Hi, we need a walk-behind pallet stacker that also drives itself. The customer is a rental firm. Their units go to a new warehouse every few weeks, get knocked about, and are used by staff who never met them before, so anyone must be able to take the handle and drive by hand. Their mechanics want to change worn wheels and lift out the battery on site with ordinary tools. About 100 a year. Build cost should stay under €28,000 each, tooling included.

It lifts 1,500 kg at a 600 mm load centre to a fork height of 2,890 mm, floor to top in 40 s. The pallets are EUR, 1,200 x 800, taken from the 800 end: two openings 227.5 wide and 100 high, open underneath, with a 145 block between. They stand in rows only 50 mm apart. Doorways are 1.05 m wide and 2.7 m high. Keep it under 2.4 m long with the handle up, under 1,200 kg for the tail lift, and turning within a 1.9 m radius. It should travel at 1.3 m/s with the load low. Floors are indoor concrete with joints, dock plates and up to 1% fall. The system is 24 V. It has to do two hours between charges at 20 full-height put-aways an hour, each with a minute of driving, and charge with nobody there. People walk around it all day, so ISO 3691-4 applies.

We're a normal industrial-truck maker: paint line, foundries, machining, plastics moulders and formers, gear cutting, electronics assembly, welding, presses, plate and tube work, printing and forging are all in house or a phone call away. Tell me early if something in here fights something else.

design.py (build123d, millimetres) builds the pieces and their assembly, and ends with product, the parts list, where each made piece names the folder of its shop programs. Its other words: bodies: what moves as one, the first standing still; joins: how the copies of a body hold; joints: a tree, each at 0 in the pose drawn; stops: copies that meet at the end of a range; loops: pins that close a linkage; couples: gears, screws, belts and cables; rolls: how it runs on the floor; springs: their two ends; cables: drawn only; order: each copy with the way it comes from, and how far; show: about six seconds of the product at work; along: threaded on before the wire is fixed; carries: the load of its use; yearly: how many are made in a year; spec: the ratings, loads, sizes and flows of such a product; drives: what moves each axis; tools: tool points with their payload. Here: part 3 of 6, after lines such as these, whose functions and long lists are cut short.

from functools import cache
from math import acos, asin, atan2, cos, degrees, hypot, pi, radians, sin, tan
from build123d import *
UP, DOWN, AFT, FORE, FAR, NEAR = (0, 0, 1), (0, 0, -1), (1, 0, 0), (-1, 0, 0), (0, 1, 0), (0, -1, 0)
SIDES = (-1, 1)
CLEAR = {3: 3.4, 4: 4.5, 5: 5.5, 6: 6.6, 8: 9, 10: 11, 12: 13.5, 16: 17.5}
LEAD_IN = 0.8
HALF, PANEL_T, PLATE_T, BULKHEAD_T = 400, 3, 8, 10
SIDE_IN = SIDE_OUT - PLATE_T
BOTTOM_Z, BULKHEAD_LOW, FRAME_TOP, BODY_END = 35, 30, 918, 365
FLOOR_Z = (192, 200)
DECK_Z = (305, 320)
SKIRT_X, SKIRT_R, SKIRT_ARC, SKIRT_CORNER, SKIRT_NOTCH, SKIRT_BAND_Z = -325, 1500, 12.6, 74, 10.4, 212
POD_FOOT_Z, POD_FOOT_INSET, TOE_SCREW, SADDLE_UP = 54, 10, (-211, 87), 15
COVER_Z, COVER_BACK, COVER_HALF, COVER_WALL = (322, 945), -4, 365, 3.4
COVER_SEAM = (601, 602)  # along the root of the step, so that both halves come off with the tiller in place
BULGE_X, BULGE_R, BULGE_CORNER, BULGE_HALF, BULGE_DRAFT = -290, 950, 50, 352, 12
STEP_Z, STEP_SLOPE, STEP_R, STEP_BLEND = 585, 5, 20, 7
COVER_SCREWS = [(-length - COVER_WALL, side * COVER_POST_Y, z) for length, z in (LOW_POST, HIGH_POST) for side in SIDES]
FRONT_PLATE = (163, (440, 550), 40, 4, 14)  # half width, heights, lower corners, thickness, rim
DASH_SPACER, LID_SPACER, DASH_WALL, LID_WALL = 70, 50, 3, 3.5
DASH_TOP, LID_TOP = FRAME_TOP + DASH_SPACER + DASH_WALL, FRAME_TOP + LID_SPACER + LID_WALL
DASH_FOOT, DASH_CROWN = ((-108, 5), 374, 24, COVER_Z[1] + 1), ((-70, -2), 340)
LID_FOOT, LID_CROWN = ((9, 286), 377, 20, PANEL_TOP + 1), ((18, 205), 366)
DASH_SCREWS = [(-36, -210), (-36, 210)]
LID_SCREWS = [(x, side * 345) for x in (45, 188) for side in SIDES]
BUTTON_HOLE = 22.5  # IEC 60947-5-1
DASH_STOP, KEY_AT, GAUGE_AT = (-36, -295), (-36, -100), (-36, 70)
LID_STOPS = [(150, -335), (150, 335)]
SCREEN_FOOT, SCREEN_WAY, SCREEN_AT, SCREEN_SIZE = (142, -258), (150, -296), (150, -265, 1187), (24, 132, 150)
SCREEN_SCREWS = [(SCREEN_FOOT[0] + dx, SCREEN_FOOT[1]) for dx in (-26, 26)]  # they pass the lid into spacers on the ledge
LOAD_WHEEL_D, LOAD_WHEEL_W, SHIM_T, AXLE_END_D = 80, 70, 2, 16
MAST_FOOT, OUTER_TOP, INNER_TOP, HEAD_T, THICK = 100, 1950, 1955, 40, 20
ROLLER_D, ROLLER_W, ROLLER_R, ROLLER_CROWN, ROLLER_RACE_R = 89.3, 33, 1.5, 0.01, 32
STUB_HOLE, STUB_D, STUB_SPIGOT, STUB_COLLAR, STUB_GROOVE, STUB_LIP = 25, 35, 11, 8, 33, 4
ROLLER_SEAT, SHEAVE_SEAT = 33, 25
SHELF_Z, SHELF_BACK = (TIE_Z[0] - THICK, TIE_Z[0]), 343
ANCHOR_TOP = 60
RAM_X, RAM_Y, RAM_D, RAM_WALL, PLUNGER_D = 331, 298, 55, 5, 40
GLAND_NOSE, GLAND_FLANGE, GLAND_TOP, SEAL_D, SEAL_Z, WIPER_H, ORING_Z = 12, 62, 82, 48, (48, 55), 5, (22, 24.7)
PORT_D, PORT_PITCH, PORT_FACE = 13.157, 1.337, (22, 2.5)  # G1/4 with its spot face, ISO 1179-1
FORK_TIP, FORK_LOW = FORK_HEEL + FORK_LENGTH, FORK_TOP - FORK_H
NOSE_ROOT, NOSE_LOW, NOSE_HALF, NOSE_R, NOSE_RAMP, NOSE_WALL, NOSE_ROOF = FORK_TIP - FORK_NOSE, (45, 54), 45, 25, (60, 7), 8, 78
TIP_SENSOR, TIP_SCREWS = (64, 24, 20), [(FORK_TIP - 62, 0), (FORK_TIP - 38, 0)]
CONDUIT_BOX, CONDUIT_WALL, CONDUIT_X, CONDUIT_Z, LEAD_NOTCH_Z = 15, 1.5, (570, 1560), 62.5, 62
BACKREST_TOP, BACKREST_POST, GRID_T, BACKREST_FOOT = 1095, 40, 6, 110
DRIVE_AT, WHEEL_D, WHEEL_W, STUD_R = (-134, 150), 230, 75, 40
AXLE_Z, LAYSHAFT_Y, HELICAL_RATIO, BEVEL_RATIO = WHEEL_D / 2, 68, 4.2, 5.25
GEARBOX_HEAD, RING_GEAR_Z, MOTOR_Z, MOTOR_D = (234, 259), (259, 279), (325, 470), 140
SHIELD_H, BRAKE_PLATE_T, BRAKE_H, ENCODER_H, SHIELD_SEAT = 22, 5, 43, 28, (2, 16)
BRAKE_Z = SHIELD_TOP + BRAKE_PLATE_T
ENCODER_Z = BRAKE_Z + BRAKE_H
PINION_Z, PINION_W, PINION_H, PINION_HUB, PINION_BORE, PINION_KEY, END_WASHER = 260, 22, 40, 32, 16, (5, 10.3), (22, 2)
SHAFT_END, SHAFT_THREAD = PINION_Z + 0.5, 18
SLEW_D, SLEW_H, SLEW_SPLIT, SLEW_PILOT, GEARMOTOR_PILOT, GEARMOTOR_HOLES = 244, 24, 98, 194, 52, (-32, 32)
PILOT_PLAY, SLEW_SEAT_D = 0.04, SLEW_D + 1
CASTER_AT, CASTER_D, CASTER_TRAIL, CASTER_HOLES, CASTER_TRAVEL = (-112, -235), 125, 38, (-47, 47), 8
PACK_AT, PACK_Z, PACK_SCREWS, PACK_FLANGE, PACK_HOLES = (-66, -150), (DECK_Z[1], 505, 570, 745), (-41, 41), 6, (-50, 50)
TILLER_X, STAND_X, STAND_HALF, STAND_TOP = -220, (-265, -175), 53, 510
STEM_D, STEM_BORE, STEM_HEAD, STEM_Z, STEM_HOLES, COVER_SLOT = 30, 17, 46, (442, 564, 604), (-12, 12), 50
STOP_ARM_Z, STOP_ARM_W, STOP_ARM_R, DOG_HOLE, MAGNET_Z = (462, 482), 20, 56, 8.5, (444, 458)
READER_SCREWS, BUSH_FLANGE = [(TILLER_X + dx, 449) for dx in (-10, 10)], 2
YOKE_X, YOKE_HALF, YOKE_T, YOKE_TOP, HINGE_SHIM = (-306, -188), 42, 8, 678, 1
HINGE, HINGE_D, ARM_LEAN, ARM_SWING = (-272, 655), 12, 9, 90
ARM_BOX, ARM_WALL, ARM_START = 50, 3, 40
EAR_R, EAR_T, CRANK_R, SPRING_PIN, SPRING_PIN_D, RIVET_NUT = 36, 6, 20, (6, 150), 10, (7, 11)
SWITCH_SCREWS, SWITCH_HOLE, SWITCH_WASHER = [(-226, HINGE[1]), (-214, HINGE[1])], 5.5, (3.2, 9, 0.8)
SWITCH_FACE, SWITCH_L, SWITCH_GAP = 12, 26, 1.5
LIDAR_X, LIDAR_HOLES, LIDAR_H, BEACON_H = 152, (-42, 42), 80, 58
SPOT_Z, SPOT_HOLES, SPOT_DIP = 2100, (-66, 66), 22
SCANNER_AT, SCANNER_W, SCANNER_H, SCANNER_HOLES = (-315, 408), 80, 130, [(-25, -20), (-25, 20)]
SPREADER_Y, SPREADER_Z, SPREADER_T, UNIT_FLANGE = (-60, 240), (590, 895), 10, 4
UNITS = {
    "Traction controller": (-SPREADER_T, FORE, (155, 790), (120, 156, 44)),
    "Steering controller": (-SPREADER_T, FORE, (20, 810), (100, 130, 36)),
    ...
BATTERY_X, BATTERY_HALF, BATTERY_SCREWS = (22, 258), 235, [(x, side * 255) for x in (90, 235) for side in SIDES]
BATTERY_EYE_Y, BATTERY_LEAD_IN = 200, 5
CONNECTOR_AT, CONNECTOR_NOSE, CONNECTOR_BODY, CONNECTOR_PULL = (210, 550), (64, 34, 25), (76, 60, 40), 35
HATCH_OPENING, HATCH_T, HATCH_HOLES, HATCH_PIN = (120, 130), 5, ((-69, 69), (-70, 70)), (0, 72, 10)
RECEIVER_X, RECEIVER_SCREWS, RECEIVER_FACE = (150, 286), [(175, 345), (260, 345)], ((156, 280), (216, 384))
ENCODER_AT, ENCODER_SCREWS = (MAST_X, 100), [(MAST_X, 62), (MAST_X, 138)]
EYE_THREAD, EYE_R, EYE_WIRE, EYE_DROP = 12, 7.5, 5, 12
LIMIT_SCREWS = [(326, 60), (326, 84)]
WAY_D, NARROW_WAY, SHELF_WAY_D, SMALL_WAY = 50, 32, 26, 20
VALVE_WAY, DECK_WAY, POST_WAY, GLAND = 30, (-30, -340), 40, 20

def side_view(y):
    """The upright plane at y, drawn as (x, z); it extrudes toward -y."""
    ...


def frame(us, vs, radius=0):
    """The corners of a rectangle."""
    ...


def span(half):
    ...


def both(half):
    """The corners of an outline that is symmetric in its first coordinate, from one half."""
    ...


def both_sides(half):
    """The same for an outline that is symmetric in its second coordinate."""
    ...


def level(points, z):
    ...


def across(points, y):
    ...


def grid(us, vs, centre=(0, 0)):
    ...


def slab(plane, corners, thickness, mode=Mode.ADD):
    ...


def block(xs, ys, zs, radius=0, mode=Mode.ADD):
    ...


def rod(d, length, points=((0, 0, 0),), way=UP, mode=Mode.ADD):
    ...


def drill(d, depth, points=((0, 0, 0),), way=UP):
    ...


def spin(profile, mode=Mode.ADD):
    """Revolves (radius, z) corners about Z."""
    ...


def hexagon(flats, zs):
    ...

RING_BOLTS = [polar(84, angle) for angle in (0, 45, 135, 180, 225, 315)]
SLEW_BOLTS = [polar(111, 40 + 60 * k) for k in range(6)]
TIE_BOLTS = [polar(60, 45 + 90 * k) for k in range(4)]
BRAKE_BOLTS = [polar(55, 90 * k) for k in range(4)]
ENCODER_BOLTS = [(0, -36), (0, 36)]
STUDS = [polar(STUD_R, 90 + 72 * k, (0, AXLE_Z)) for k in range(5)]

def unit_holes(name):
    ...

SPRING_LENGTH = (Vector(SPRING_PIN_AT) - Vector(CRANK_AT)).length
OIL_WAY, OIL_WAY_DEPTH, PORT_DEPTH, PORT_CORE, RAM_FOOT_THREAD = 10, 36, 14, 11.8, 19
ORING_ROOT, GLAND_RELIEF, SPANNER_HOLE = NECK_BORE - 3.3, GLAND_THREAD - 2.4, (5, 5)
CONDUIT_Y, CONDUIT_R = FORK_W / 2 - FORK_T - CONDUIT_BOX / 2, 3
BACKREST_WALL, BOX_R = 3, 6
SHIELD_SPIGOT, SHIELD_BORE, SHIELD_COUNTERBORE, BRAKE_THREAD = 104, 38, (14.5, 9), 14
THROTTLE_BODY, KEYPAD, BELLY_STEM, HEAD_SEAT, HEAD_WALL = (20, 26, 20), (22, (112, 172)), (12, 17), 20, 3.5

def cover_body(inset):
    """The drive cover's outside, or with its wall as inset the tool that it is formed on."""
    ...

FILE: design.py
def cover_half(heights, screws):
    with BuildPart() as cover:
        add(cover_body(0))
        add(cover_body(COVER_WALL), mode=Mode.SUBTRACT)
        block((SKIRT_X, COVER_BACK), span(HALF), heights, mode=Mode.INTERSECT)
        drill(CLEAR[6], COVER_WALL, screws, AFT)
    return cover.part


def make_drive_cover():
    """The lower half; its slot lets it draw forward off the stem."""
    with BuildPart() as cover:
        add(cover_half((COVER_Z[0], COVER_SEAM[0]), COVER_SCREWS[:2]))
        drill(COVER_SLOT, 30, [(TILLER_X, 0, STEP_Z - 10)])
        block((TILLER_X, 0), span(COVER_SLOT / 2), (STEP_Z - 10, COVER_SEAM[1]), mode=Mode.SUBTRACT)
    return cover.part


def make_upper_cover():
    return cover_half((COVER_SEAM[1], COVER_Z[1]), COVER_SCREWS[2:])


def make_front_plate():
    """Drawn with its width along X and its face toward -Y."""
    half, zs, corner, thickness, rim = FRONT_PLATE
    centre, plane = [(0, BULGE_X + BULGE_R, zs[0])], side_view(SKIRT_X + 70)
    shield = lambda inset: both([(half - inset - 12, zs[0] + inset, corner - inset), (half - inset, zs[1] - inset, 4)])
    with BuildPart() as field:
        slab(plane, shield(rim), 70)
        drill(2 * (BULGE_R + thickness), zs[1] - zs[0], centre)
    with BuildPart() as plate:
        slab(plane, shield(0), 70)
        rod(2 * (BULGE_R + thickness + 1), zs[1] - zs[0], centre, mode=Mode.INTERSECT)
        drill(2 * (BULGE_R + 0.1), zs[1] - zs[0], centre)
        add(field.part, mode=Mode.SUBTRACT)
    return plate.part


@cache
def tray_body(foot, crown, top, inset, below=0):
    """A formed top cover: sloping sides from its foot up to a flat crown; below carries the sides on past the foot."""
    (front, back), half, corner, bottom = foot
    rise = top - bottom
    with BuildPart() as body:
        block((front - 20, back + 20), span(half + 20), (bottom - below, top - inset))
        for start, way, run in (((front, 0), FORE, crown[0][0] - front), ((back, 0), AFT, back - crown[0][1]), ((0, -half), NEAR, half - crown[1]), ((0, half), FAR, half - crown[1])):
            split(bisect_by=Plane((*start, bottom), z_dir=Vector(way) * rise + Vector(UP) * run).offset(-inset), keep=Keep.BOTTOM)
        fillet(body.edges().filter_by(lambda e: e.bounding_box().size.Z > 1), corner - inset)
        fillet(body.faces().sort_by(Axis.Z)[-1].edges(), 9 - inset)
    return body.part


DASH_HOLES = [(CLEAR[6], DASH_SCREWS), (BUTTON_HOLE, [DASH_STOP, KEY_AT, GAUGE_AT])]
LID_HOLES = [(CLEAR[6], LID_SCREWS + SCREEN_SCREWS), (BUTTON_HOLE, LID_STOPS), (SMALL_WAY, [SCREEN_WAY])]


def tray(foot, crown, top, wall, holes):
    with BuildPart() as cover:
        add(tray_body(foot, crown, top, 0))
        add(tray_body(foot, crown, top, wall, 2), mode=Mode.SUBTRACT)
        for d, places in holes:
            drill(d, wall + 1, level(places, top), DOWN)
    return cover.part


def make_dashboard():
    return tray(DASH_FOOT, DASH_CROWN, DASH_TOP, DASH_WALL, DASH_HOLES)


def make_battery_lid():
    return tray(LID_FOOT, LID_CROWN, LID_TOP, LID_WALL, LID_HOLES)


# ---------------------------------------------------------------- standard parts

CAP, BUTTON, FLANGED = "ISO4762", "ISO7380", "button head screw with wide flange"
DOG_POINT, DOG_D, DOG_L, PADDED = "dog-point set screw ISO 4028 with nylon locking patch,", 0.7, 6.5, "set screw with a sprung friction pad of 150 N,"
CAP_HEAD = {3: 5.5, 4: 7, 5: 8.5, 6: 10, 8: 13, 10: 16, 12: 18}
BUTTON_HEAD = {5: 9.5, 6: 10.5}
KEY_SIZE = {3: 2.5, 4: 3, 5: 4, 6: 5, 8: 6, 10: 8, 12: 10}


@cache
def make_screw(standard, d, length):
    shank = [(0, -length), (0.4 * d, -length), (d / 2, 0.1 * d - length), (d / 2, 0)]
    with BuildPart() as screw:
        if standard == CAP:
            spin([*shank, (CAP_HEAD[d] / 2, 0), (CAP_HEAD[d] / 2, 0.9 * d), (CAP_HEAD[d] / 2 - 0.1 * d, d), (0, d)])
            extrude(*hexagon(KEY_SIZE[d], (0.45 * d, d)), mode=Mode.SUBTRACT)
        elif standard == BUTTON:
            r = BUTTON_HEAD[d] / 2
            spin([*shank, (r, 0), (r, 0.08 * d), (0.8 * r, 0.36 * d), (0.4 * r, 0.55 * d), (0, 0.55 * d)])
            extrude(*hexagon(KEY_SIZE[d] - 1, (0.2 * d, 0.55 * d)), mode=Mode.SUBTRACT)
        elif standard == FLANGED:
            r = BUTTON_HEAD[d] / 2
            spin([*shank, (1.4 * d, 0), (1.4 * d, 0.15 * d), (r, 0.2 * d), (0.8 * r, 0.4 * d), (0.4 * r, 0.55 * d), (0, 0.55 * d)])
            extrude(*hexagon(KEY_SIZE[d] - 1, (0.2 * d, 0.55 * d)), mode=Mode.SUBTRACT)
        elif standard == DOG_POINT:
            spin([(0, -length), (DOG_D * d / 2, -length), (DOG_D * d / 2, DOG_L - length), (d / 2, DOG_L - length), (d / 2, 0), (0, 0)])
            extrude(*hexagon(d / 2, (-0.4 * length, 0)), mode=Mode.SUBTRACT)
        elif standard == "ROD":
            spin([*shank, (0, 0)])
        elif standard in ("ISO4026", PADDED):
            spin([*shank, (0, 0)])
            extrude(*hexagon(d / 2, (-0.4 * length, 0)), mode=Mode.SUBTRACT)
        else:
            spin([(0, -length), (0.1 * d, -length), (d / 2, 0.8 * d - length), (d / 2, 0), (0.95 * d, 0), (0.95 * d, 0.48 * d), (0.62 * d, 0.83 * d), (0, 0.83 * d)])
    return screw.part


@cache
def make_nut(d, flats, height, flange=0):
    with BuildPart() as nut:
        extrude(*hexagon(flats, (0, height)))
        if flange:
            rod(flange, 2)
        drill(d, height)
    return nut.part


@cache
def make_ring(bore, outside, height):
    with BuildPart() as ring:
        rod(outside, height)
        drill(bore, height)
    return ring.part


@cache
def make_clip(bore, outside, height, gap):
    with BuildPart() as clip:
        add(make_ring(bore, outside, height))
        block((0, outside), span(gap / 2), (0, height), mode=Mode.SUBTRACT)
    return clip.part


@cache
def make_bush(bore, outside, length, flange=0, flange_t=0):
    """A wrapped plain bush; its flange lies below z = 0."""
    with BuildPart() as bush:
        rod(outside + 0.08, length)
        if flange:
            rod(flange, flange_t, way=DOWN)
        drill(bore + 0.02, length + flange_t, [(0, 0, -flange_t)])
    return bush.part


@cache
def make_race(bore, outside, width, inner):
    part = bore / 2 + 0.16 * (outside - bore)
    with BuildPart() as race:
        if inner:
            spin(frame((bore / 2, part), (0, width)))
        else:
            spin([(part + 0.05, 0.3), (outside / 2 - 3, 0.3), (outside / 2 - 3, 0), (outside / 2, 0), (outside / 2, width), (outside / 2 - 3, width), (outside / 2 - 3, width - 0.3), (part + 0.05, width - 0.3)])
    return race.part


@cache
def make_spacer(d, flats, length):
    with BuildPart() as spacer:
        extrude(*hexagon(flats, (0, length)))
        rod(d, 8, way=DOWN)
        drill(d, min(length - 2, 16), [(0, 0, length)], DOWN)
    return spacer.part


def make_cable_sleeve():
    """Slit, so that it goes round its lead once the plug is through."""
    with BuildPart() as sleeve:
        add(make_bush(SMALL_WAY - 4, SMALL_WAY + 0.5, YOKE_T - 0.2, SMALL_WAY + 3, 1.5))
        block((0, SMALL_WAY), span(0.2), (-2, YOKE_T), mode=Mode.SUBTRACT)
    return sleeve.part


SADDLE_T = 14


def make_cable_saddle():
    """From the wall along +Z, with its screw on the axis and its lead along X."""
    with BuildPart() as saddle:
        block(span(8), (-9, SADDLE_UP + 9), (0, SADDLE_T), 3)
        drill(6, 12)
        drill(7, 16, [(-8, SADDLE_UP, SADDLE_T / 2)], AFT)
        block(span(8), (SADDLE_UP, SADDLE_UP + 9), (SADDLE_T / 2 - 2, SADDLE_T / 2 + 2), mode=Mode.SUBTRACT)
    return saddle.part


HOIST_CABLE_D, GRIP_THREAD, TENSIONER_GRIP, TENSIONER_TRAVEL = 7, 12, 65, (-5, 20)


def make_cable_grip():
    with BuildPart() as grip:
        rod(GLAND, GRIP_THREAD, way=DOWN)
        extrude(*hexagon(24, (0, 6)))
        spin([(0, 6), (11, 6), (11, 24, 4), (0, 24)])
        drill(HOIST_CABLE_D + 0.5, 24 + GRIP_THREAD, [(0, 0, -GRIP_THREAD)])
    return grip.part


def make_tensioner_case():
    """It stands on the shelf; the spring in it pushes the rod down."""
    with BuildPart() as case:
        rod(GLAND, THICK - 2, way=DOWN)
        extrude(*hexagon(24, (0, 8)))
        rod(24, 60)
        drill(HOIST_CABLE_D + 2, 60)
        drill(14.1, THICK + 4, [(0, 0, 5)], DOWN)
        drill(20.1, TENSIONER_TRAVEL[1] - TENSIONER_TRAVEL[0] + 5, [(0, 0, 5)])
    return case.part


def make_tensioner_rod():
    """The cable runs through it and is gripped in its lower end."""
    collar = 5 - TENSIONER_TRAVEL[0]
    with BuildPart() as plunger:
        spin([(HOIST_CABLE_D / 2 + 0.25, -TENSIONER_GRIP), (9, -TENSIONER_GRIP), (9, 18 - TENSIONER_GRIP), (7, 18 - TENSIONER_GRIP), (7, collar), (10, collar), (10, collar + 5), (HOIST_CABLE_D / 2 + 0.25, collar + 5)])
    return plunger.part


@cache
def make_grommet(hole, plate, wall=2):
    bore, lip = hole / 2 - wall, hole / 2 + 1.5
    with BuildPart() as grommet:
        spin([(bore, -wall), (lip, -wall), (lip, 0), (hole / 2, 0), (hole / 2, plate), (lip, plate), (lip, plate + wall), (bore, plate + wall)])
    return grommet.part


def make_spring_pin(d, length):
    """A slotted pin, as it is squeezed in its hole."""
    with BuildPart() as pin:
        spin([(0.3 * d, 0), (0.44 * d, 0), (d / 2 + 0.04, 0.15 * d), (d / 2 + 0.04, length - 0.15 * d), (0.44 * d, length), (0.3 * d, length)])
        block(span(0.5), (0, d), (0, length), mode=Mode.SUBTRACT)
    return pin.part


def make_o_ring():
    with BuildPart() as ring:
        Torus(ORING_ROOT / 2 + 1, 1)
    return ring.part


def make_rod_seal():
    height = SEAL_Z[1] - SEAL_Z[0] - 0.6
    with BuildPart() as seal:
        spin([(PLUNGER_D / 2 - 0.2, 0), (PLUNGER_D / 2 + 1.2, 0), (PLUNGER_D / 2 + 2, 3), (SEAL_D / 2 - 1.2, 0), (SEAL_D / 2 + 0.2, 0), (SEAL_D / 2 - 0.1, height), (PLUNGER_D / 2 + 0.1, height)])
    return seal.part


def make_wiper():
    with BuildPart() as wiper:
        spin([(PLUNGER_D / 2 + 1, 0), (SEAL_D / 2 + 0.03, 0), (SEAL_D / 2 + 0.03, WIPER_H), (PLUNGER_D / 2 + 2, WIPER_H), (PLUNGER_D / 2 + 0.8, WIPER_H + 3), (PLUNGER_D / 2 - 0.04, WIPER_H + 3)])
    return wiper.part


VALVE_PORT = 54.5


def make_burst_valve():
    """From the ram's port along +Z, with its hose tail toward +X."""
    with BuildPart() as valve:
        rod(PORT_D, 10, way=DOWN)
        rod(19, VALVE_PORT - 12)
        extrude(*hexagon(22, (VALVE_PORT - 12, VALVE_PORT + 12)))
        rod(14, 26, [(0, 0, VALVE_PORT)], AFT)
        drill(6, VALVE_PORT + 13, [(0, 0, -10)])
        drill(6, 26, [(0, 0, VALVE_PORT)], AFT)
    return valve.part


def make_bleed_screw():
    with BuildPart() as screw:
        rod(6, 8, way=DOWN)
        extrude(*hexagon(8, (0, 5)))
        rod(5, 13)
    return screw.part


TREAD_Z = (STUB_COLLAR + 0.5, STUB_COLLAR + ROLLER_W)
TREAD_MIDDLE, RACE_Z = sum(TREAD_Z) / 2, (sum(TREAD_Z) - ROLLER_SEAT, ROLLER_SEAT)


def barrel(radius, zs, bulge, mode=Mode.ADD):
    """A round body about Z whose side is an arc."""
    with BuildSketch(Plane.XZ) as section:
        with BuildLine():
            ThreePointArc((radius - bulge, zs[0]), (radius, sum(zs) / 2), (radius - bulge, zs[1]))
            Polyline((radius - bulge, zs[1]), (0, zs[1]), (0, zs[0]), (radius - bulge, zs[0]))
        make_face()
    revolve(section.sketch, Axis.Z, mode=mode)


RACE_BULGE = ROLLER_RACE_R * (1 - cos(asin((ROLLER_SEAT - TREAD_MIDDLE) / ROLLER_RACE_R)))


def make_roller_core():
    """The inner ring with its barrel rollers, which run in a spherical race under the middle of the tread."""
    with BuildPart() as core:
        barrel(ROLLER_RACE_R, RACE_Z, RACE_BULGE)
        rod(48, RACE_Z[0] - STUB_COLLAR, [(0, 0, STUB_COLLAR)])
        drill(STUB_D, ROLLER_SEAT)
    return core.part


def make_roller():
    """It tilts with the channel as that twists, and its slight crown spares the edges: 17 kN press 785 MPa into the track's middle."""
    (low, top), edge = TREAD_Z, ROLLER_D / 2 - ROLLER_CROWN
    with BuildPart() as roller:
        barrel(ROLLER_D / 2, (low + ROLLER_R, top - ROLLER_R), ROLLER_CROWN)
        for z, way in ((low, 1), (top, -1)):
            spin([(0, z), (edge - ROLLER_R / 2, z), (edge, z + way * ROLLER_R), (0, z + way * ROLLER_R)])
        barrel(ROLLER_RACE_R + 0.05, RACE_Z, RACE_BULGE, Mode.SUBTRACT)
        for z, way in zip(RACE_Z, (DOWN, UP)):
            drill(2 * ROLLER_RACE_R, ROLLER_W, [(0, 0, z)], way)
    return roller.part


def make_chain_anchor():
    with BuildPart() as anchor:
        rod(16, 78, [(0, 0, -50)])
        block(span(10), span(14), (28, ANCHOR_TOP + 6), 2)
        block(span(10), span(10), (ANCHOR_TOP, ANCHOR_TOP + 6), mode=Mode.SUBTRACT)
    return anchor.part


def make_wire_eye():
    with BuildPart() as eye:
        rod(6, EYE_THREAD, way=DOWN)
        rod(14, 4)
        with Locations((0, 0, EYE_DROP)):
            Torus(EYE_R, EYE_WIRE / 2, rotation=(90, 0, 0))
    return eye.part


def make_load_wheel_core():
    half = LOAD_WHEEL_W / 2
    with BuildPart() as core:
        spin(both_sides([(19, 14 - half), (23.495, 14 - half), (23.495, -half), (29, -half)]))
    return core.part


@cache
def make_tyre(bore, outside, width):
    with BuildPart() as tyre:
        spin(both_sides([(bore / 2, -width / 2), (outside / 2, -width / 2, 5)]))
    return tyre.part


def make_conduit_grommet():
    with BuildPart() as grommet:
        block(span(CONDUIT_BOX / 2 - 0.5), span(CONDUIT_BOX / 2 - 0.5), (0, 2), CONDUIT_R)
        block(span(CONDUIT_BOX / 2 - CONDUIT_WALL + 0.03), span(CONDUIT_BOX / 2 - CONDUIT_WALL + 0.03), (-8, 0), CONDUIT_R - CONDUIT_WALL)
        drill(6, 10, [(0, 0, -8)])
    return grommet.part


def make_post_cap():
    with BuildPart() as cap:
        block(span(BACKREST_POST / 2), span(BACKREST_POST / 2), (0, 4), BOX_R)
        block(span(BACKREST_POST / 2 - BACKREST_WALL + 0.03), span(BACKREST_POST / 2 - BACKREST_WALL + 0.03), (-12, 0), BOX_R - BACKREST_WALL)
        block(span(14), span(14), (-12, 0), 2, Mode.SUBTRACT)
    return cap.part


# ---------------------------------------------------------------- bought units of the drive, about the steering axis

WHEEL_WEB, RIM_D = (0, 10), 190
GEARBOX_THREAD, WHEEL_BEARINGS = 20, (26, 95)

def make_gearbox_case():
    axle = lambda y: [(0, y, AXLE_Z)]
    with BuildPart() as case:
        rod(200, GEARBOX_HEAD[1] - GEARBOX_HEAD[0], [(0, 0, GEARBOX_HEAD[0])])
        rod(124, GEARBOX_HEAD[1] - GEARBOX_HEAD[0], [(0, LAYSHAFT_Y, GEARBOX_HEAD[0])])
        rod(MOTOR_D, MOTOR_Z[0] - GEARBOX_HEAD[1], [(0, 0, GEARBOX_HEAD[1])])
        spin([(0, MOTOR_Z[0]), (SHIELD_SPIGOT / 2 - 0.03, MOTOR_Z[0]), (SHIELD_SPIGOT / 2 - 0.03, MOTOR_Z[0] + 6 - LEAD_IN), (SHIELD_SPIGOT / 2 - LEAD_IN, MOTOR_Z[0] + 6), (0, MOTOR_Z[0] + 6)])  # centres the stator
        block(span(46), (42, 100), (AXLE_Z, GEARBOX_HEAD[0]), 16)
        rod(156, 58, axle(42), FAR)
        rod(84, 94, axle(24), FAR)
        drill(112, 17, [(0, LAYSHAFT_Y, GEARBOX_HEAD[0] + 4)])
        drill(38, 70, [(0, 0, GEARBOX_HEAD[0] + 4)])
        spin([(0, MOTOR_Z[0] - 20), (26, MOTOR_Z[0] - 20), (26, MOTOR_Z[0] + 6 - LEAD_IN), (26 + LEAD_IN, MOTOR_Z[0] + 6), (0, MOTOR_Z[0] + 6)], Mode.SUBTRACT)  # seat of the 6205 input bearing
        drill(42, 78, [(0, LAYSHAFT_Y, AXLE_Z + 46)])
        drill(142, 44, axle(50), FAR)
        drill(62, 89, axle(24), FAR)
        drill(8, GEARBOX_THREAD, level(RING_BOLTS, GEARBOX_HEAD[1]), DOWN)
        drill(8, GEARBOX_THREAD + 6, level(TIE_BOLTS, MOTOR_Z[0]), DOWN)
    return case.part


def make_input_pinion():
    with BuildPart() as pinion:
        spin([(0, 240), (12.9, 240), (12.9, 255), (12.5, 255), (12.5, MOTOR_Z[0] - 1), (8, MOTOR_Z[0] - 1), (8, 294), (0, 294)])
        block((0, 10.3), span(2.5), (294, MOTOR_Z[0]), mode=Mode.SUBTRACT)  # DIN 6885, 5 x 5
    return pinion.part


def make_layshaft():
    """The helical wheel above and the bevel pinion below, drawn at their pitch surfaces."""
    with BuildPart() as shaft:
        spin([(0, AXLE_Z + 48), (9.5, AXLE_Z + 48), (13.5, AXLE_Z + 67), (13.5, AXLE_Z + 80), (10, AXLE_Z + 80), (10, 240), (54.8, 240), (54.8, 253), (0, 253)])
    return shaft.part


def make_wheel_shaft():
    """Along the axle: pilot, flange with five studs, and the crown wheel."""
    with BuildPart() as shaft:
        spin([(0, -2), (24.95, -2), (24.95, WHEEL_WEB[1]), (52, WHEEL_WEB[1]), (52, 22), (17.5, 22), (17.5, 78.5), (48, LAYSHAFT_Y + 10.5), (67, LAYSHAFT_Y + 14.5), (67, 92), (17.5, 92), (17.5, 112), (0, 112)])
        rod(12, 26, [(x, AXLE_Z - z, WHEEL_WEB[1]) for x, z in STUDS], DOWN)
    return shaft.part


def make_wheel_core():
    half = WHEEL_W / 2
    with BuildPart() as core:
        spin([(25, WHEEL_WEB[0]), (84, WHEEL_WEB[0], 6), (86, -half), (RIM_D / 2, -half), (RIM_D / 2, half), (86, half), (84, WHEEL_WEB[1], 6), (25, WHEEL_WEB[1])])
        drill(CLEAR[12], WHEEL_WEB[1], [(x, AXLE_Z - z, 0) for x, z in STUDS])
    return core.part


SLEW_LIP = 93


def make_slewing_inner():
    with BuildPart() as ring:
        spin([(MOTOR_D / 2 + 0.05, 0), (SLEW_SPLIT - 0.3, 0), (SLEW_SPLIT - 0.3, 8), (SLEW_SPLIT + 4, 13), (SLEW_SPLIT - 0.3, 18), (SLEW_SPLIT - 0.3, 20),
              (SLEW_LIP - 0.5, 20), (SLEW_LIP - 0.5, SLEW_H), (MOTOR_D / 2 + 0.05, SLEW_H)])
        drill(CLEAR[8], SLEW_H, level(RING_BOLTS, 0))
    return ring.part


def make_slewing_outer():
    """Its spigot centres it in the drive plate."""
    top, spigot = SLEW_H + 2, (SLEW_PILOT - PILOT_PLAY) / 2
    with BuildPart() as ring:
        spin([(SLEW_SPLIT, 2), (SLEW_D / 2, 2), (SLEW_D / 2, top), (spigot, top), (spigot, top + 5 - LEAD_IN), (spigot - LEAD_IN, top + 5), (SLEW_LIP, top + 5), (SLEW_LIP, 20.5),
              (SLEW_SPLIT, 20.5), (SLEW_SPLIT, 17.75), (SLEW_SPLIT + 4.08, 13), (SLEW_SPLIT, 8.25)])
        drill(8, SLEW_H, level(SLEW_BOLTS, 2))
    return ring.part


MOTOR_TERMINALS, THERMISTOR = [(78, y, MOTOR_Z[1] - 5) for y in (-22, 0, 22)], (80, -11, MOTOR_Z[1] - 5)


def make_traction_stator():
    low, high = MOTOR_Z
    with BuildPart() as stator:
        rod(MOTOR_D, high - low, [(0, 0, low)])
        block((55, 86), span(34), (high - 45, high - 5), 4)
        drill(80, high - low, [(0, 0, low)])
        drill(SHIELD_SPIGOT, 8, [(0, 0, low), (0, 0, high - 8)])
        drill(CLEAR[8], high - low, level(TIE_BOLTS, low))
    return stator.part


def make_traction_rotor():
    seat = MOTOR_Z[1] + SHIELD_SEAT[0]
    with BuildPart() as rotor:
        spin([(0, 296), (8.01, 296), (8.01, MOTOR_Z[0] - 1), (12.5, MOTOR_Z[0] - 1), (12.5, 345), (39.5, 345), (39.5, 450), (13, 450), (13, seat), (10.005, seat), (10.005, seat + 15),
              (7.51, seat + 15), (7.51, BRAKE_Z + 14), (5, BRAKE_Z + 14), (5, ENCODER_Z + 22), (0, ENCODER_Z + 22)])
        block((0, 10), span(2.48), (298, MOTOR_Z[0] - 3))  # keys for the pinion and the brake
        block((0, 9.5), span(2.48), (BRAKE_Z, BRAKE_Z + 13))
    return rotor.part


def make_brake_magnet():
    with BuildPart() as magnet:
        rod(124, BRAKE_H)
        block(span(9), (58, 74), (20, 36))
        drill(96, 10)
        drill(30, BRAKE_H)
        drill(CLEAR[6], BRAKE_H, level(BRAKE_BOLTS, 0))
        drill(3, 10, level(ENCODER_BOLTS, BRAKE_H), DOWN)
    return magnet.part


def make_brake_plate():
    """The steel face that the disc is pressed against."""
    with BuildPart() as plate:
        add(make_ring(50, 124, BRAKE_PLATE_T))
        drill(CLEAR[6], BRAKE_PLATE_T, level(BRAKE_BOLTS, 0))
    return plate.part


def make_brake_disc():
    with BuildPart() as disc:
        spin([(7.5, 0.3), (45, 0.3), (45, 9.7), (13, 9.7), (13, 14), (7.5, 14)])
        block((0, 9.8), span(2.5), (0, 14), mode=Mode.SUBTRACT)  # DIN 6885, 5 x 5
    return disc.part


ENCODER_SOCKETS = [(0, y, ENCODER_H + 8) for y in (10, -10)]  # to the safety controller, and to the traction controller


def make_wheel_encoder():
    with BuildPart() as encoder:
        rod(58, ENCODER_H)
        block(span(7), span(42), (0, 2), 3)
        rod(SOCKET_D, SOCKET_L, ENCODER_SOCKETS, DOWN)
        drill(20.1, ENCODER_H - 4)
        drill(CLEAR[3], 2, level(ENCODER_BOLTS, 0))
    return encoder.part


def gearmotor_flange():
    block(span(40), span(40), (DECK_Z[1], DECK_Z[1] + 10), 6)
    rod(GEARMOTOR_PILOT - PILOT_PLAY, 8, [(0, 0, DECK_Z[1])], DOWN)
    drill(CLEAR[6], 10, level(grid(GEARMOTOR_HOLES, GEARMOTOR_HOLES), DECK_Z[1]))


def keyed_shaft(top):
    """It ends just inside the pinion, so that its end screw and washer draw the pinion up against the shoulder."""
    rod(PINION_BORE - 0.02, top - SHAFT_END, [(0, 0, SHAFT_END)])
    block((0, PINION_KEY[1] - 0.3), span(PINION_KEY[0] / 2 - 0.02), (PINION_Z + 3, PINION_Z + PINION_H - 3))
    rod(24, top - PINION_Z - PINION_H, [(0, 0, PINION_Z + PINION_H)])
    drill(6, SHAFT_THREAD, [(0, 0, SHAFT_END)])


REDUCER_TOP, STEER_MOTOR_TOP, ANGLE_SENSOR_TOP = 410, 520, 380
STEER_SOCKETS = [(-11, y, STEER_MOTOR_TOP + 10) for y in (-15, 15)]


def make_steering_reducer():
    with BuildPart() as case:
        gearmotor_flange()
        rod(64, REDUCER_TOP - DECK_Z[1], [(0, 0, DECK_Z[1])])
        drill(24.1, 60, [(0, 0, DECK_Z[0])])
        drill(50, 56, [(0, 0, 348)])
        drill(12.1, 10, [(0, 0, REDUCER_TOP)], DOWN)
    return case.part


def make_reducer_output():
    with BuildPart() as output:
        keyed_shaft(348.05)
        rod(48, 50, [(0, 0, 348.05)])
        drill(13, 40, [(0, 0, 360)])
    return output.part


def make_steering_stator():
    with BuildPart() as stator:
        rod(72, STEER_MOTOR_TOP - REDUCER_TOP, [(0, 0, REDUCER_TOP)])
        rod(16, 10, STEER_SOCKETS, DOWN)
        drill(12.1, 104, [(0, 0, REDUCER_TOP)])
        drill(38, 70.2, [(0, 0, REDUCER_TOP + 14.9)])
    return stator.part


def make_steering_rotor():
    with BuildPart() as rotor:
        rod(12, 150, [(0, 0, 361)])
        rod(37, 70, [(0, 0, REDUCER_TOP + 15)])
    return rotor.part


def make_angle_encoder():
    with BuildPart() as encoder:
        gearmotor_flange()
        rod(58, ANGLE_SENSOR_TOP - DECK_Z[1], [(0, 0, DECK_Z[1])])
        rod(14, 10, [(0, 0, ANGLE_SENSOR_TOP)])
        drill(24.1, 40, [(0, 0, DECK_Z[0])])
        drill(40, 6.2, [(0, 0, 339.9)])
    return encoder.part


def make_angle_shaft():
    with BuildPart() as shaft:
        keyed_shaft(340)
        rod(38, 6, [(0, 0, 340)])
    return shaft.part


CASTER_HEAD, CASTER_COLUMN, CASTER_COLLAR, CASTER_STEM, CASTER_SEAT, CASTER_FLANGE = 165, 215, (270, 280), 84, 200, 18
COIL_WIRE, COIL_D, COIL_TURNS, COIL_FREE, COIL_FITTED = 12, 72, 4.5, 129, DECK_Z[0] - CASTER_SEAT


def make_caster_column():
    with BuildPart() as column:
        block(span(60), span(60), (DECK_Z[0] - CASTER_FLANGE, DECK_Z[0]), 10)
        rod(CASTER_STEM + 18, DECK_Z[0] - CASTER_COLUMN, [(0, 0, CASTER_COLUMN)])
        drill(CASTER_STEM + 0.1, CASTER_COLLAR[0] - CASTER_COLUMN, [(0, 0, CASTER_COLUMN)])
        drill(CASTER_STEM + 6.1, CASTER_COLLAR[1] - CASTER_COLLAR[0] + CASTER_TRAVEL, [(0, 0, CASTER_COLLAR[0])])
        drill(COIL_D + 1.5, COIL_FITTED, [(0, 0, CASTER_SEAT)])
        drill(CLEAR[10], CASTER_FLANGE, level(grid(CASTER_HOLES, CASTER_HOLES), DECK_Z[0]), DOWN)
    return column.part


def make_caster_slider():
    (low, high), stem = CASTER_COLLAR, CASTER_STEM / 2
    with BuildPart() as slider:
        spin([(0, CASTER_HEAD), (stem + 3, CASTER_HEAD), (stem + 3, CASTER_HEAD + 36), (stem, CASTER_HEAD + 36), (stem, low), (stem + 3, low), (stem + 3, high), (0, high)])
        drill(COIL_D + 1.5, COIL_FITTED, [(0, 0, CASTER_SEAT)])
        drill(30.1, 30, [(0, 0, CASTER_HEAD)])
        drill(50, 10.2, [(0, 0, CASTER_HEAD + 19.9)])
    return slider.part


def make_caster_spring():
    """Seated between slider and deck, it holds the slider on its stop with 5.2 kN. The truck needs 3.1 to stand level,
    and 5 with the rated load 50 mm toward the castor. Over a bump it gives, to 7 kN of the drive end's 8, so the drive wheel stays down."""
    with BuildPart() as spring:
        rod(COIL_D, COIL_FITTED)
        drill(COIL_D - 2 * COIL_WIRE, COIL_FITTED)
    return spring.part


def make_caster_fork():
    axle = (CASTER_TRAIL, CASTER_D / 2)
    with BuildPart() as fork:
        slab(side_view(34), [(-36, CASTER_HEAD - 14), (axle[0] - 14, axle[1] - 18, 12), (axle[0] + 22, axle[1] - 18, 14), (36, CASTER_HEAD - 14)], 68)
        block(span(80), span(27), (0, CASTER_HEAD - 22), mode=Mode.SUBTRACT)
        rod(84, 14, [(0, 0, CASTER_HEAD - 14.05)])
        rod(30, 21, [(0, 0, CASTER_HEAD - 1)])
        rod(48, 10, [(0, 0, CASTER_HEAD + 20)])
        rod(20, 76, across([axle], -38), FAR)
    return fork.part


def make_caster_wheel():
    with BuildPart() as wheel:
        spin(both_sides([(10.03, -26.9), (20, -26.9), (20, -25), (CASTER_D / 2, -25, 8)]))
    return wheel.part


# ---------------------------------------------------------------- hydraulics and electrics

PACK_MIDDLE, TANK_NECK, PACK_FRONT, PACK_COUNTERBORE = (PACK_Z[1] + PACK_Z[2]) / 2, 78, -60, 6
GAUGE_PORT, PRESSURE_SENSOR_L = (PACK_FRONT, 0, PACK_MIDDLE), 56


def make_pump_block():
    with BuildPart() as pump:
        block((PACK_FRONT, -PACK_AT[0]), span(62), PACK_Z[1:3], 3)
        rod(TANK_NECK - 0.1, 14, [(0, 0, PACK_Z[1])], DOWN)  # the tank's sealed spigot
        rod(52, 70, [(0, 0, PACK_Z[1])], DOWN)
        rod(16, PACK_Z[1] - PACK_Z[0] - 12, [(0, 0, PACK_Z[1])], DOWN)  # suction pipe
        rod(38, 30, [PUMP_COIL], FAR)
        rod(20, 20, [PUMP_PORT], FAR)
        for d, depth in ((CLEAR[10], -PACK_AT[0] - PACK_FRONT), (18, PACK_COUNTERBORE)):
            drill(d, depth, [(PACK_FRONT, y, PACK_MIDDLE) for y in PACK_SCREWS], AFT)
        drill(PORT_D, PORT_DEPTH, [GAUGE_PORT], AFT)
        drill(6, 16, level(grid(PACK_HOLES, PACK_HOLES), PACK_Z[2]), DOWN)
    return pump.part


def make_pressure_sensor():
    with BuildPart() as sensor:
        rod(PORT_D, 10, way=DOWN)
        extrude(*hexagon(19, (0, 10)))
        rod(19, PRESSURE_SENSOR_L - SOCKET_L)
        rod(SOCKET_D, PRESSURE_SENSOR_L)
    return sensor.part


TANK_X, TANK_Y, TANK_TOP, TANK_WALL = (-174, 44), (-96, 62), PACK_Z[1] - 12, 3


def make_oil_tank():
    """It stands on the deck and holds 5.2 L, of which the two rams take 3.5."""
    inside = lambda sizes: (sizes[0] + TANK_WALL, sizes[1] - TANK_WALL)
    with BuildPart() as tank:
        block(TANK_X, TANK_Y, (PACK_Z[0], TANK_TOP), 20)
        rod(TANK_NECK + 8, PACK_Z[1] - TANK_TOP, [(0, 0, TANK_TOP)])
        rod(40, 20, [(TANK_X[0] + 40, TANK_Y[0] + 45, TANK_TOP)])  # filler cap with breather
        block(inside(TANK_X), inside(TANK_Y), inside((PACK_Z[0], TANK_TOP)), 20 - TANK_WALL, Mode.SUBTRACT)
        drill(TANK_NECK, 20, [(0, 0, PACK_Z[1])], DOWN)
    return tank.part


PUMP_TERMINALS = [(x, 25, PACK_Z[3] + 12) for x in (-14, 16)]
PUMP_COIL, PUMP_PORT = (-24, -92, PACK_MIDDLE), (36, -82, PACK_MIDDLE)


def make_pump_motor():
    with BuildPart() as motor:
        block(span(60), span(60), (PACK_Z[2], PACK_Z[2] + PACK_FLANGE), 8)
        drill(CLEAR[6], PACK_FLANGE, level(grid(PACK_HOLES, PACK_HOLES), PACK_Z[2]))
        spin([(0, PACK_Z[2]), (57, PACK_Z[2]), (57, PACK_Z[3], 8), (0, PACK_Z[3])])
        rod(14, 12, PUMP_TERMINALS, DOWN)
    return motor.part


SOCKET_D, SOCKET_L, SOCKET_PITCH, SOCKET_ROW = 13, 8, 20, 25
# For each cased unit, its keyed sockets in rows: on its top edge, high and low on its face, and on its bottom edge
SOCKETS = {
    "Traction controller": {"top": ["thermistor", "encoder"], "high": ["plus", "minus", "safety", "steering", "bus"], "low": ["brake", "U", "V", "W", "tiller"], "bottom": ["minus out"]},
    "Steering controller": {"top": ["safety"], "high": ["supply", "bus", "tiller", "angle"], "low": ["motor", "encoder", "bus out"]},
    "Pump controller": {"high": ["plus", "bus", "valve"], "low": ["motor plus", "motor minus"], "bottom": ["safety", "minus", "pressure"]},
    "Main fuse": {"top": ["out"], "bottom": ["in"]},
    "Contactor": {"top": ["feedback"], "high": ["traction", "coil"], "low": ["in", "pump"]},
    "Horn": {"top": ["in"]},
    "Computer": {"top": ["screen"], "bottom": ["supply", "network", "bus"]},
    "Ethernet switch": {"high": ["lidar", "radio", "camera"], "top": ["computer"], "low": ["supply"], "bottom": ["safety"]},
    "Safety controller": {"top": ["stop 1", "stop 2", "stop 3", "key", "limit"], "high": ["steering", "contactor", "drives", "network", "feedback"],
                          "low": ["forks", "scanner 1", "scanner 2", "scanner 3", "height"], "bottom": ["pump", "wheel", "angle", "supply", "mast"]},
    "Converter": {"top": ["safety", "in"], "bottom": ["switch", "computer", "board", "key"]},
    "Fuse block": {"top": ["plus", "minus"], "low": ["charge plus", "charge minus"], "bottom": ["plus out", "aux", "minus out"]},
    "Hose tee": {},
    "Mast switch": {"bottom": ["out"]},
    "Radio": {"bottom": ["in"]},
    "Pallet camera": {"top": ["in"]},
    "Fork box": {"bottom": ["tip 1", "in", "entry", "tip 2"]},
    "Entry sensor": {"bottom": ["out"]},
}


def sockets(name):
    """Each socket of a unit by name: its mouth, and the way that it faces."""
    _, height, depth = UNITS[name][3]
    edge = height / 2 - 16 + SOCKET_L
    rows = {"top": (edge, depth - 12, FAR), "high": (SOCKET_ROW, depth + SOCKET_L, UP), "low": (-SOCKET_ROW, depth + SOCKET_L, UP), "bottom": (-edge, depth - 12, NEAR)}
    return {label: (((k - (len(labels) - 1) / 2) * SOCKET_PITCH, *rows[row][:2]), rows[row][2]) for row, labels in SOCKETS[name].items() for k, label in enumerate(labels)}


def make_unit(name, fins=0, eyes=(), eye_d=0):
    """A cased unit on its mounting flange, with sockets, and fins or lenses on its face."""
    width, height, depth = UNITS[name][3]
    body = height / 2 - 16
    with BuildPart() as unit:
        block(span(width / 2), span(height / 2), (0, UNIT_FLANGE), 4)
        block(span(width / 2), span(body), (0, depth), 4)
        for mouth, way in sockets(name).values():
            rod(SOCKET_D, SOCKET_L, [mouth], -Vector(way))
        for k in range(fins):
            middle = (k - (fins - 1) / 2) * (width - 16) / fins
            block((middle - 3, middle + 3), span(body), (depth - 5, depth), mode=Mode.SUBTRACT)
        if eyes:
            drill(eye_d, 3, level(eyes, depth), DOWN)
        if name == "Hose tee":
            rod(14, width + 24, [(-width / 2 - 12, 0, depth / 2)], AFT)
            rod(14, depth + 12)
        drill(CLEAR[5], UNIT_FLANGE, level(unit_holes(name), 0))
    return unit.part


def make_battery():
    """Its one socket lies flush in its far side. With the plug pulled and lid and dashboard off, two hooks in its eyes
    pass either side of the post, lift it and take it out over the drive bay."""
    (wide, high, deep), (socket_x, socket_z) = CONNECTOR_NOSE, CONNECTOR_AT
    top, middle = FRAME_TOP + 4, sum(BATTERY_X) / 2
    with BuildPart() as battery:
        block(BATTERY_X, span(BATTERY_HALF), (FLOOR_Z[1], top), 6)
        chamfer(battery.faces().sort_by(Axis.Z)[0].edges(), BATTERY_LEAD_IN)
        for side in SIDES:
            slab(side_view(side * BATTERY_EYE_Y + 5), [(middle - 35, top), (middle + 35, top), (middle + 20, top + 42, 18), (middle - 20, top + 42, 18)], 10)
            drill(25, 10, [(middle, side * BATTERY_EYE_Y + 5, top + 18)], NEAR)
        for side in SIDES:
            for x, y in (p for p in BATTERY_SCREWS if p[1] * side > 0):
                block((x - 16, x + 16), (y - 30, y + 14) if side > 0 else (y - 14, y + 30), (FRAME_TOP, FRAME_TOP + 4), 4)
        drill(CLEAR[8], 4, level(BATTERY_SCREWS, FRAME_TOP))
        drill(46, 4, [(228, -BATTERY_HALF, 790)], FAR)
        rod(24, 5, [(228, 5 - BATTERY_HALF, 790)], NEAR)
        drill(9, 2, across(grid((-12, 8), (-8, 8), (228, 725)), -BATTERY_HALF), FAR)
        slab(Plane((socket_x, BATTERY_HALF, socket_z), x_dir=AFT, z_dir=NEAR), frame(span(wide / 2 + 0.05), span(high / 2 + 0.05), 4), deep + 1, Mode.SUBTRACT)
    return battery.part


CONNECTOR_POLES = [(x, CONNECTOR_BODY[1] / 2, CONNECTOR_BODY[2] / 2) for x in (18, -18)]  # plus, minus
CONNECTOR_PILOTS = [(x, -CONNECTOR_BODY[1] / 2, CONNECTOR_BODY[2] / 2) for x in (18, 0, -18)]  # gauge, CAN, charging control


def make_battery_plug():
    """From the battery's side along +Z. Every lead of the battery passes through it, and one pull on its handle frees them all."""
    (wide, high, deep), (body_wide, body_high, body_deep) = CONNECTOR_NOSE, CONNECTOR_BODY
    with BuildPart() as connector:
        block(span(wide / 2), span(high / 2), (-deep, 0), 4)
        chamfer(connector.faces().sort_by(Axis.Z)[0].edges(), LEAD_IN)
        block(span(body_wide / 2), span(body_high / 2), (0, body_deep), 6)
        slab(Plane.YZ.offset(-8), frame(span(55), (body_deep - 8, body_deep + 48), 14), 16)
        slab(Plane.YZ.offset(-8), frame(span(45), (body_deep + 4, body_deep + 36), 8), 16, Mode.SUBTRACT)
    return connector.part


def make_hatch_frame():
    """From the panel along +Z, with the hinge pin at its top."""
    (wide, high), (_, y, z) = HATCH_OPENING, HATCH_PIN
    with BuildPart() as rim:
        block(span(wide / 2 + 16), span(high / 2 + 14), (0, HATCH_T), 8)
        block(span(wide / 2 - 1), span(high / 2 - 1), (0, HATCH_T), 9, Mode.SUBTRACT)
        for x in (-48.1, 40.1):
            slab(Plane.YZ.offset(x), [(y - 5, 0), (y + 5, 0), (y + 5, z + 5, 4), (y - 5, z + 5, 4)], 8)
        rod(4, 90, [(-45, y, z)], AFT)
        drill(CLEAR[5], HATCH_T, level(grid(*HATCH_HOLES), 0))
    return rim.part


def make_hatch_lid():
    (wide, high), (_, y, z) = HATCH_OPENING, HATCH_PIN
    with BuildPart() as lid:
        block(span(wide / 2 + 3), (-high / 2 - 3, high / 2 + 1), (HATCH_T, HATCH_T + 3), 10)
        block(span(40), (high / 2, y), (HATCH_T + 1, HATCH_T + 3))
        rod(9, 80, [(-40, y, z)], AFT)
        block(span(20), (-high / 2 - 3, -high / 2), (HATCH_T, HATCH_T + 14))  # finger lip
        drill(4.1, 80, [(-40, y, z)], AFT)
    return lid.part


RECEIVER_TERMINALS = [(x, 372, FLOOR_Z[1] + 190 + SOCKET_L) for x in (205, 230, 255)]  # minus, plus, control


def make_charging_receiver():
    with BuildPart() as receiver:
        block(RECEIVER_X, (330, SIDE_IN - 4), (FLOOR_Z[1], FLOOR_Z[1] + 5), 4)
        slab(side_view(SIDE_IN - 4), frame(RECEIVER_X, (FLOOR_Z[1], FLOOR_Z[1] + 190), 14), 26)
        slab(side_view(HALF), frame(*RECEIVER_FACE, 10), HALF - SIDE_IN + 4)
        rod(SOCKET_D, SOCKET_L, RECEIVER_TERMINALS, DOWN)
        drill(CLEAR[6], 5, level(RECEIVER_SCREWS, FLOOR_Z[1]))
    return receiver.part


SCANNER_SOCKET, WIRE_SOCKET, WIRE_NOZZLE = (SCANNER_W / 2 + SOCKET_L, 0, -22), (-36 - SOCKET_L, 0, 22), 92


def make_scanner():
    """Hanging from z = 0, with its socket toward +X."""
    with BuildPart() as scanner:
        block(span(SCANNER_W / 2), span(SCANNER_W / 2), (-80, 0), 16)
        spin([(0, -80), (30, -80), (37, 8 - SCANNER_H), (37, -SCANNER_H, 3), (0, -SCANNER_H)])
        rod(SOCKET_D, 2 * SOCKET_L, [SCANNER_SOCKET], FORE)
        drill(5, 14, level(SCANNER_HOLES, 0), DOWN)
    return scanner.part


TIP_SENSOR_X = (FORK_TIP - 6 - TIP_SENSOR[0], FORK_TIP - 6)
TIP_SOCKET = (TIP_SENSOR_X[0] - SOCKET_L, 0, NOSE_ROOF - TIP_SENSOR[2] / 2)


def make_tip_sensor():
    _, wide, high = TIP_SENSOR
    with BuildPart() as sensor:
        block(TIP_SENSOR_X, span(wide / 2), (NOSE_ROOF - high, NOSE_ROOF), 2)
        rod(8, SOCKET_L, [TIP_SOCKET], AFT)
        drill(8, 1, [(TIP_SENSOR_X[1], y, TIP_SOCKET[2]) for y in (-5, 5)], FORE)
        drill(CLEAR[4], high, level(TIP_SCREWS, NOSE_ROOF), DOWN)
    return sensor.part


def make_height_encoder():
    with BuildPart() as encoder:
        block(span(24), span(46), (0, UNIT_FLANGE), 5)
        slab(side_view(28), frame(span(36), (0, 80), 14), 56)
        rod(12, WIRE_NOZZLE)
        rod(SOCKET_D, 2 * SOCKET_L, [WIRE_SOCKET], AFT)
        drill(CLEAR[5], UNIT_FLANGE, [(x - ENCODER_AT[0], y - ENCODER_AT[1], 0) for x, y in ENCODER_SCREWS])
    return encoder.part


def make_limit_switch():
    with BuildPart() as switch:
        block((312, 340), (52, 92), (SHELF_Z[0] - 48, SHELF_Z[0]), 3)
        drill(4, 14, level(LIMIT_SCREWS, SHELF_Z[0]), DOWN)
    return switch.part


BUTTON_DEPTH = 36


def make_stop_button():
    with BuildPart() as button:
        spin([(0, -BUTTON_DEPTH), (11, -BUTTON_DEPTH), (11, 0), (15, 0), (15, 7), (10, 9), (10, 16), (19, 16), (19, 27, 5), (0, 29)])
    return button.part


def make_key_switch():
    with BuildPart() as switch:
        spin([(0, -BUTTON_DEPTH), (11, -BUTTON_DEPTH), (11, 0), (15, 0), (14, 6), (0, 6)])
        slab(side_view(1.5), frame(span(11), (6, 22), 4), 3)
    return switch.part


def make_battery_gauge():
    with BuildPart() as gauge:
        spin([(0, -BUTTON_DEPTH), (11, -BUTTON_DEPTH), (11, 0), (24, 0), (24, 6, 2), (20, 6), (20, 5), (0, 5)])
    return gauge.part


SCREEN_ARM = [(0, 0, 34), (36, -29, 84), (SCREEN_AT[0] - SCREEN_FOOT[0] + SCREEN_SIZE[0] / 2 + 17, SCREEN_AT[1] - SCREEN_FOOT[1], SCREEN_AT[2] - LID_TOP - 25)]
SCREEN_STUD, SCREEN_SOCKET = Vector(SCREEN_ARM[-1]) + Vector(FORE) * 17, (SCREEN_SIZE[0] / 2, 0, -25)


def make_screen_arm():
    with BuildPart() as arm:
        block(span(36), span(20), (0, 5), 16)
        rod(18, SCREEN_ARM[0][2])
        with Locations(*SCREEN_ARM):
            Sphere(16)
        for start, end in zip(SCREEN_ARM, SCREEN_ARM[1:]):
            rod(25, (Vector(end) - Vector(start)).length, [start], Vector(end) - Vector(start))
        rod(22, 17, [SCREEN_ARM[-1]], FORE)
        rod(6, 9, [SCREEN_STUD], FORE)
        drill(CLEAR[6], 5, [(x - SCREEN_FOOT[0], 0, 0) for x, _ in SCREEN_SCREWS])
    return arm.part


def make_touch_screen():
    deep, wide, high = SCREEN_SIZE
    with BuildPart() as screen:
        slab(Plane.YZ.offset(-deep / 2), frame(span(wide / 2), span(high / 2), 16), deep)
        slab(Plane.YZ.offset(-deep / 2), frame(span(wide / 2 - 9), span(high / 2 - 11), 6), 1.5, Mode.SUBTRACT)
        drill(6, 12, [SCREEN_SOCKET], FORE)
    return screen.part


def make_lidar():
    with BuildPart() as lidar:
        block(span(50), span(44), (0, 6), 8)
        block(span(35), span(35), (0, LIDAR_H - 16), 14)
        rod(70, LIDAR_H)
        drill(CLEAR[5], 6, level(grid(LIDAR_HOLES, (-35, 35)), 0))
    return lidar.part


def make_beacon():
    with BuildPart() as beacon:
        spin([(0, 0), (38, 0), (38, BEACON_H, 6), (0, BEACON_H)])
    return beacon.part


SPOT_WAY = Vector(0, -sin(radians(SPOT_DIP)), cos(radians(SPOT_DIP)))
SPOT_CENTRE = Vector(0, 4, 22)


def make_spot_lamp():
    """On the post's front: its foot plate, a short neck and the round lamp, dipped toward the floor."""
    with BuildPart() as lamp:
        block(span(18), span(SPOT_HOLES[1] + 10), (0, 3), 8)
        rod(30, 26)
        rod(62, 16, [SPOT_CENTRE], SPOT_WAY)
        rod(78, 26, [SPOT_CENTRE + SPOT_WAY * 16], SPOT_WAY)
        drill(66, 4, [SPOT_CENTRE + SPOT_WAY * 38], SPOT_WAY)
        drill(CLEAR[5], 3, [(0, v, 0) for v in SPOT_HOLES])
    return lamp.part


def make_spot_lens():
    with BuildPart() as lens:
        spin([(0, 0), (33, 0), (33, 5), (18, 9, 30), (0, 10)])
    return lens.part


MAGNET_D, MAGNET_H = 44, MAGNET_Z[1] - MAGNET_Z[0]


def make_tiller_magnet():
    with BuildPart() as magnet:
        add(make_ring(STEM_D, MAGNET_D, MAGNET_H))
        drill(4, MAGNET_D / 2, [(0, 0, MAGNET_H / 2)], FORE)
    return magnet.part


def make_tiller_reader():
    with BuildPart() as reader:
        block((TILLER_X - 18, TILLER_X + 18), (PLATE_T - STAND_HALF, -23), (MAGNET_Z[0] - 4, MAGNET_Z[1]), 2)
        drill(4, 12, across(READER_SCREWS, PLATE_T - STAND_HALF), FAR)
    return reader.part


def make_tiller_switch():
    face, wall = HINGE[0] + EAR_R + SWITCH_GAP, YOKE_T - YOKE_HALF
    with BuildPart() as switch:
        block((face, face + SWITCH_L), (wall, wall + SWITCH_FACE), (HINGE[1] - SWITCH_FACE / 2, HINGE[1] + SWITCH_FACE / 2), 1)
        drill(3, 9, across(SWITCH_SCREWS, wall), FAR)
    return switch.part


GAS_BODY = (74, 10)


def make_gas_rod():
    """From the crank pin along +Z; its eye has spacer sleeves."""
    with BuildPart() as gas:
        rod(19, ARM_BOX - 0.6, [(0, 0.3 - ARM_BOX / 2, 0)], FAR)
        rod(10, GAS_BODY[0] + 36)
        drill(HINGE_D + 0.05, ARM_BOX, [(0, -ARM_BOX / 2, 0)], FAR)
        rod(18, 6, [(0, 0, GAS_BODY[0] + 34)])
    return gas.part


def make_gas_tube():
    inside = ARM_BOX - 2 * ARM_WALL - 0.6
    with BuildPart() as gas:
        rod(22, SPRING_LENGTH - GAS_BODY[0] - GAS_BODY[1] - 2, [(0, 0, GAS_BODY[0] + 2)])
        rod(12, GAS_BODY[1], [(0, 0, SPRING_LENGTH)], DOWN)
        rod(16, inside, [(0, -inside / 2, SPRING_LENGTH)], FAR)
        drill(SPRING_PIN_D + 0.12, ARM_BOX, [(0, -ARM_BOX / 2, SPRING_LENGTH)], FAR)
        drill(10.06, 40, [(0, 0, GAS_BODY[0])])
        drill(18.06, 40, [(0, 0, GAS_BODY[0] + 32)])
    return gas.part


def make_throttle():
    with BuildPart() as throttle:
        block(*[span(size) for size in THROTTLE_BODY])
        drill(10.06, 60, [(0, -30, 0)], FAR)
    return throttle.part


def make_butterfly():
    with BuildPart() as butterfly:
        rod(10, 110, [(0, -55, 0)], FAR)
        rod(11.5, 4, [(0, THROTTLE_BODY[1] + 0.05, 0), (0, -THROTTLE_BODY[1] - 4.05, 0)], FAR)
        for y in (80, -54):
            slab(side_view(y), [(-26, -9, 5), (0, -15, 20), (26, -9, 5), (26, 9, 5), (0, 15, 20), (-26, 9, 5)], 26)
    return butterfly.part
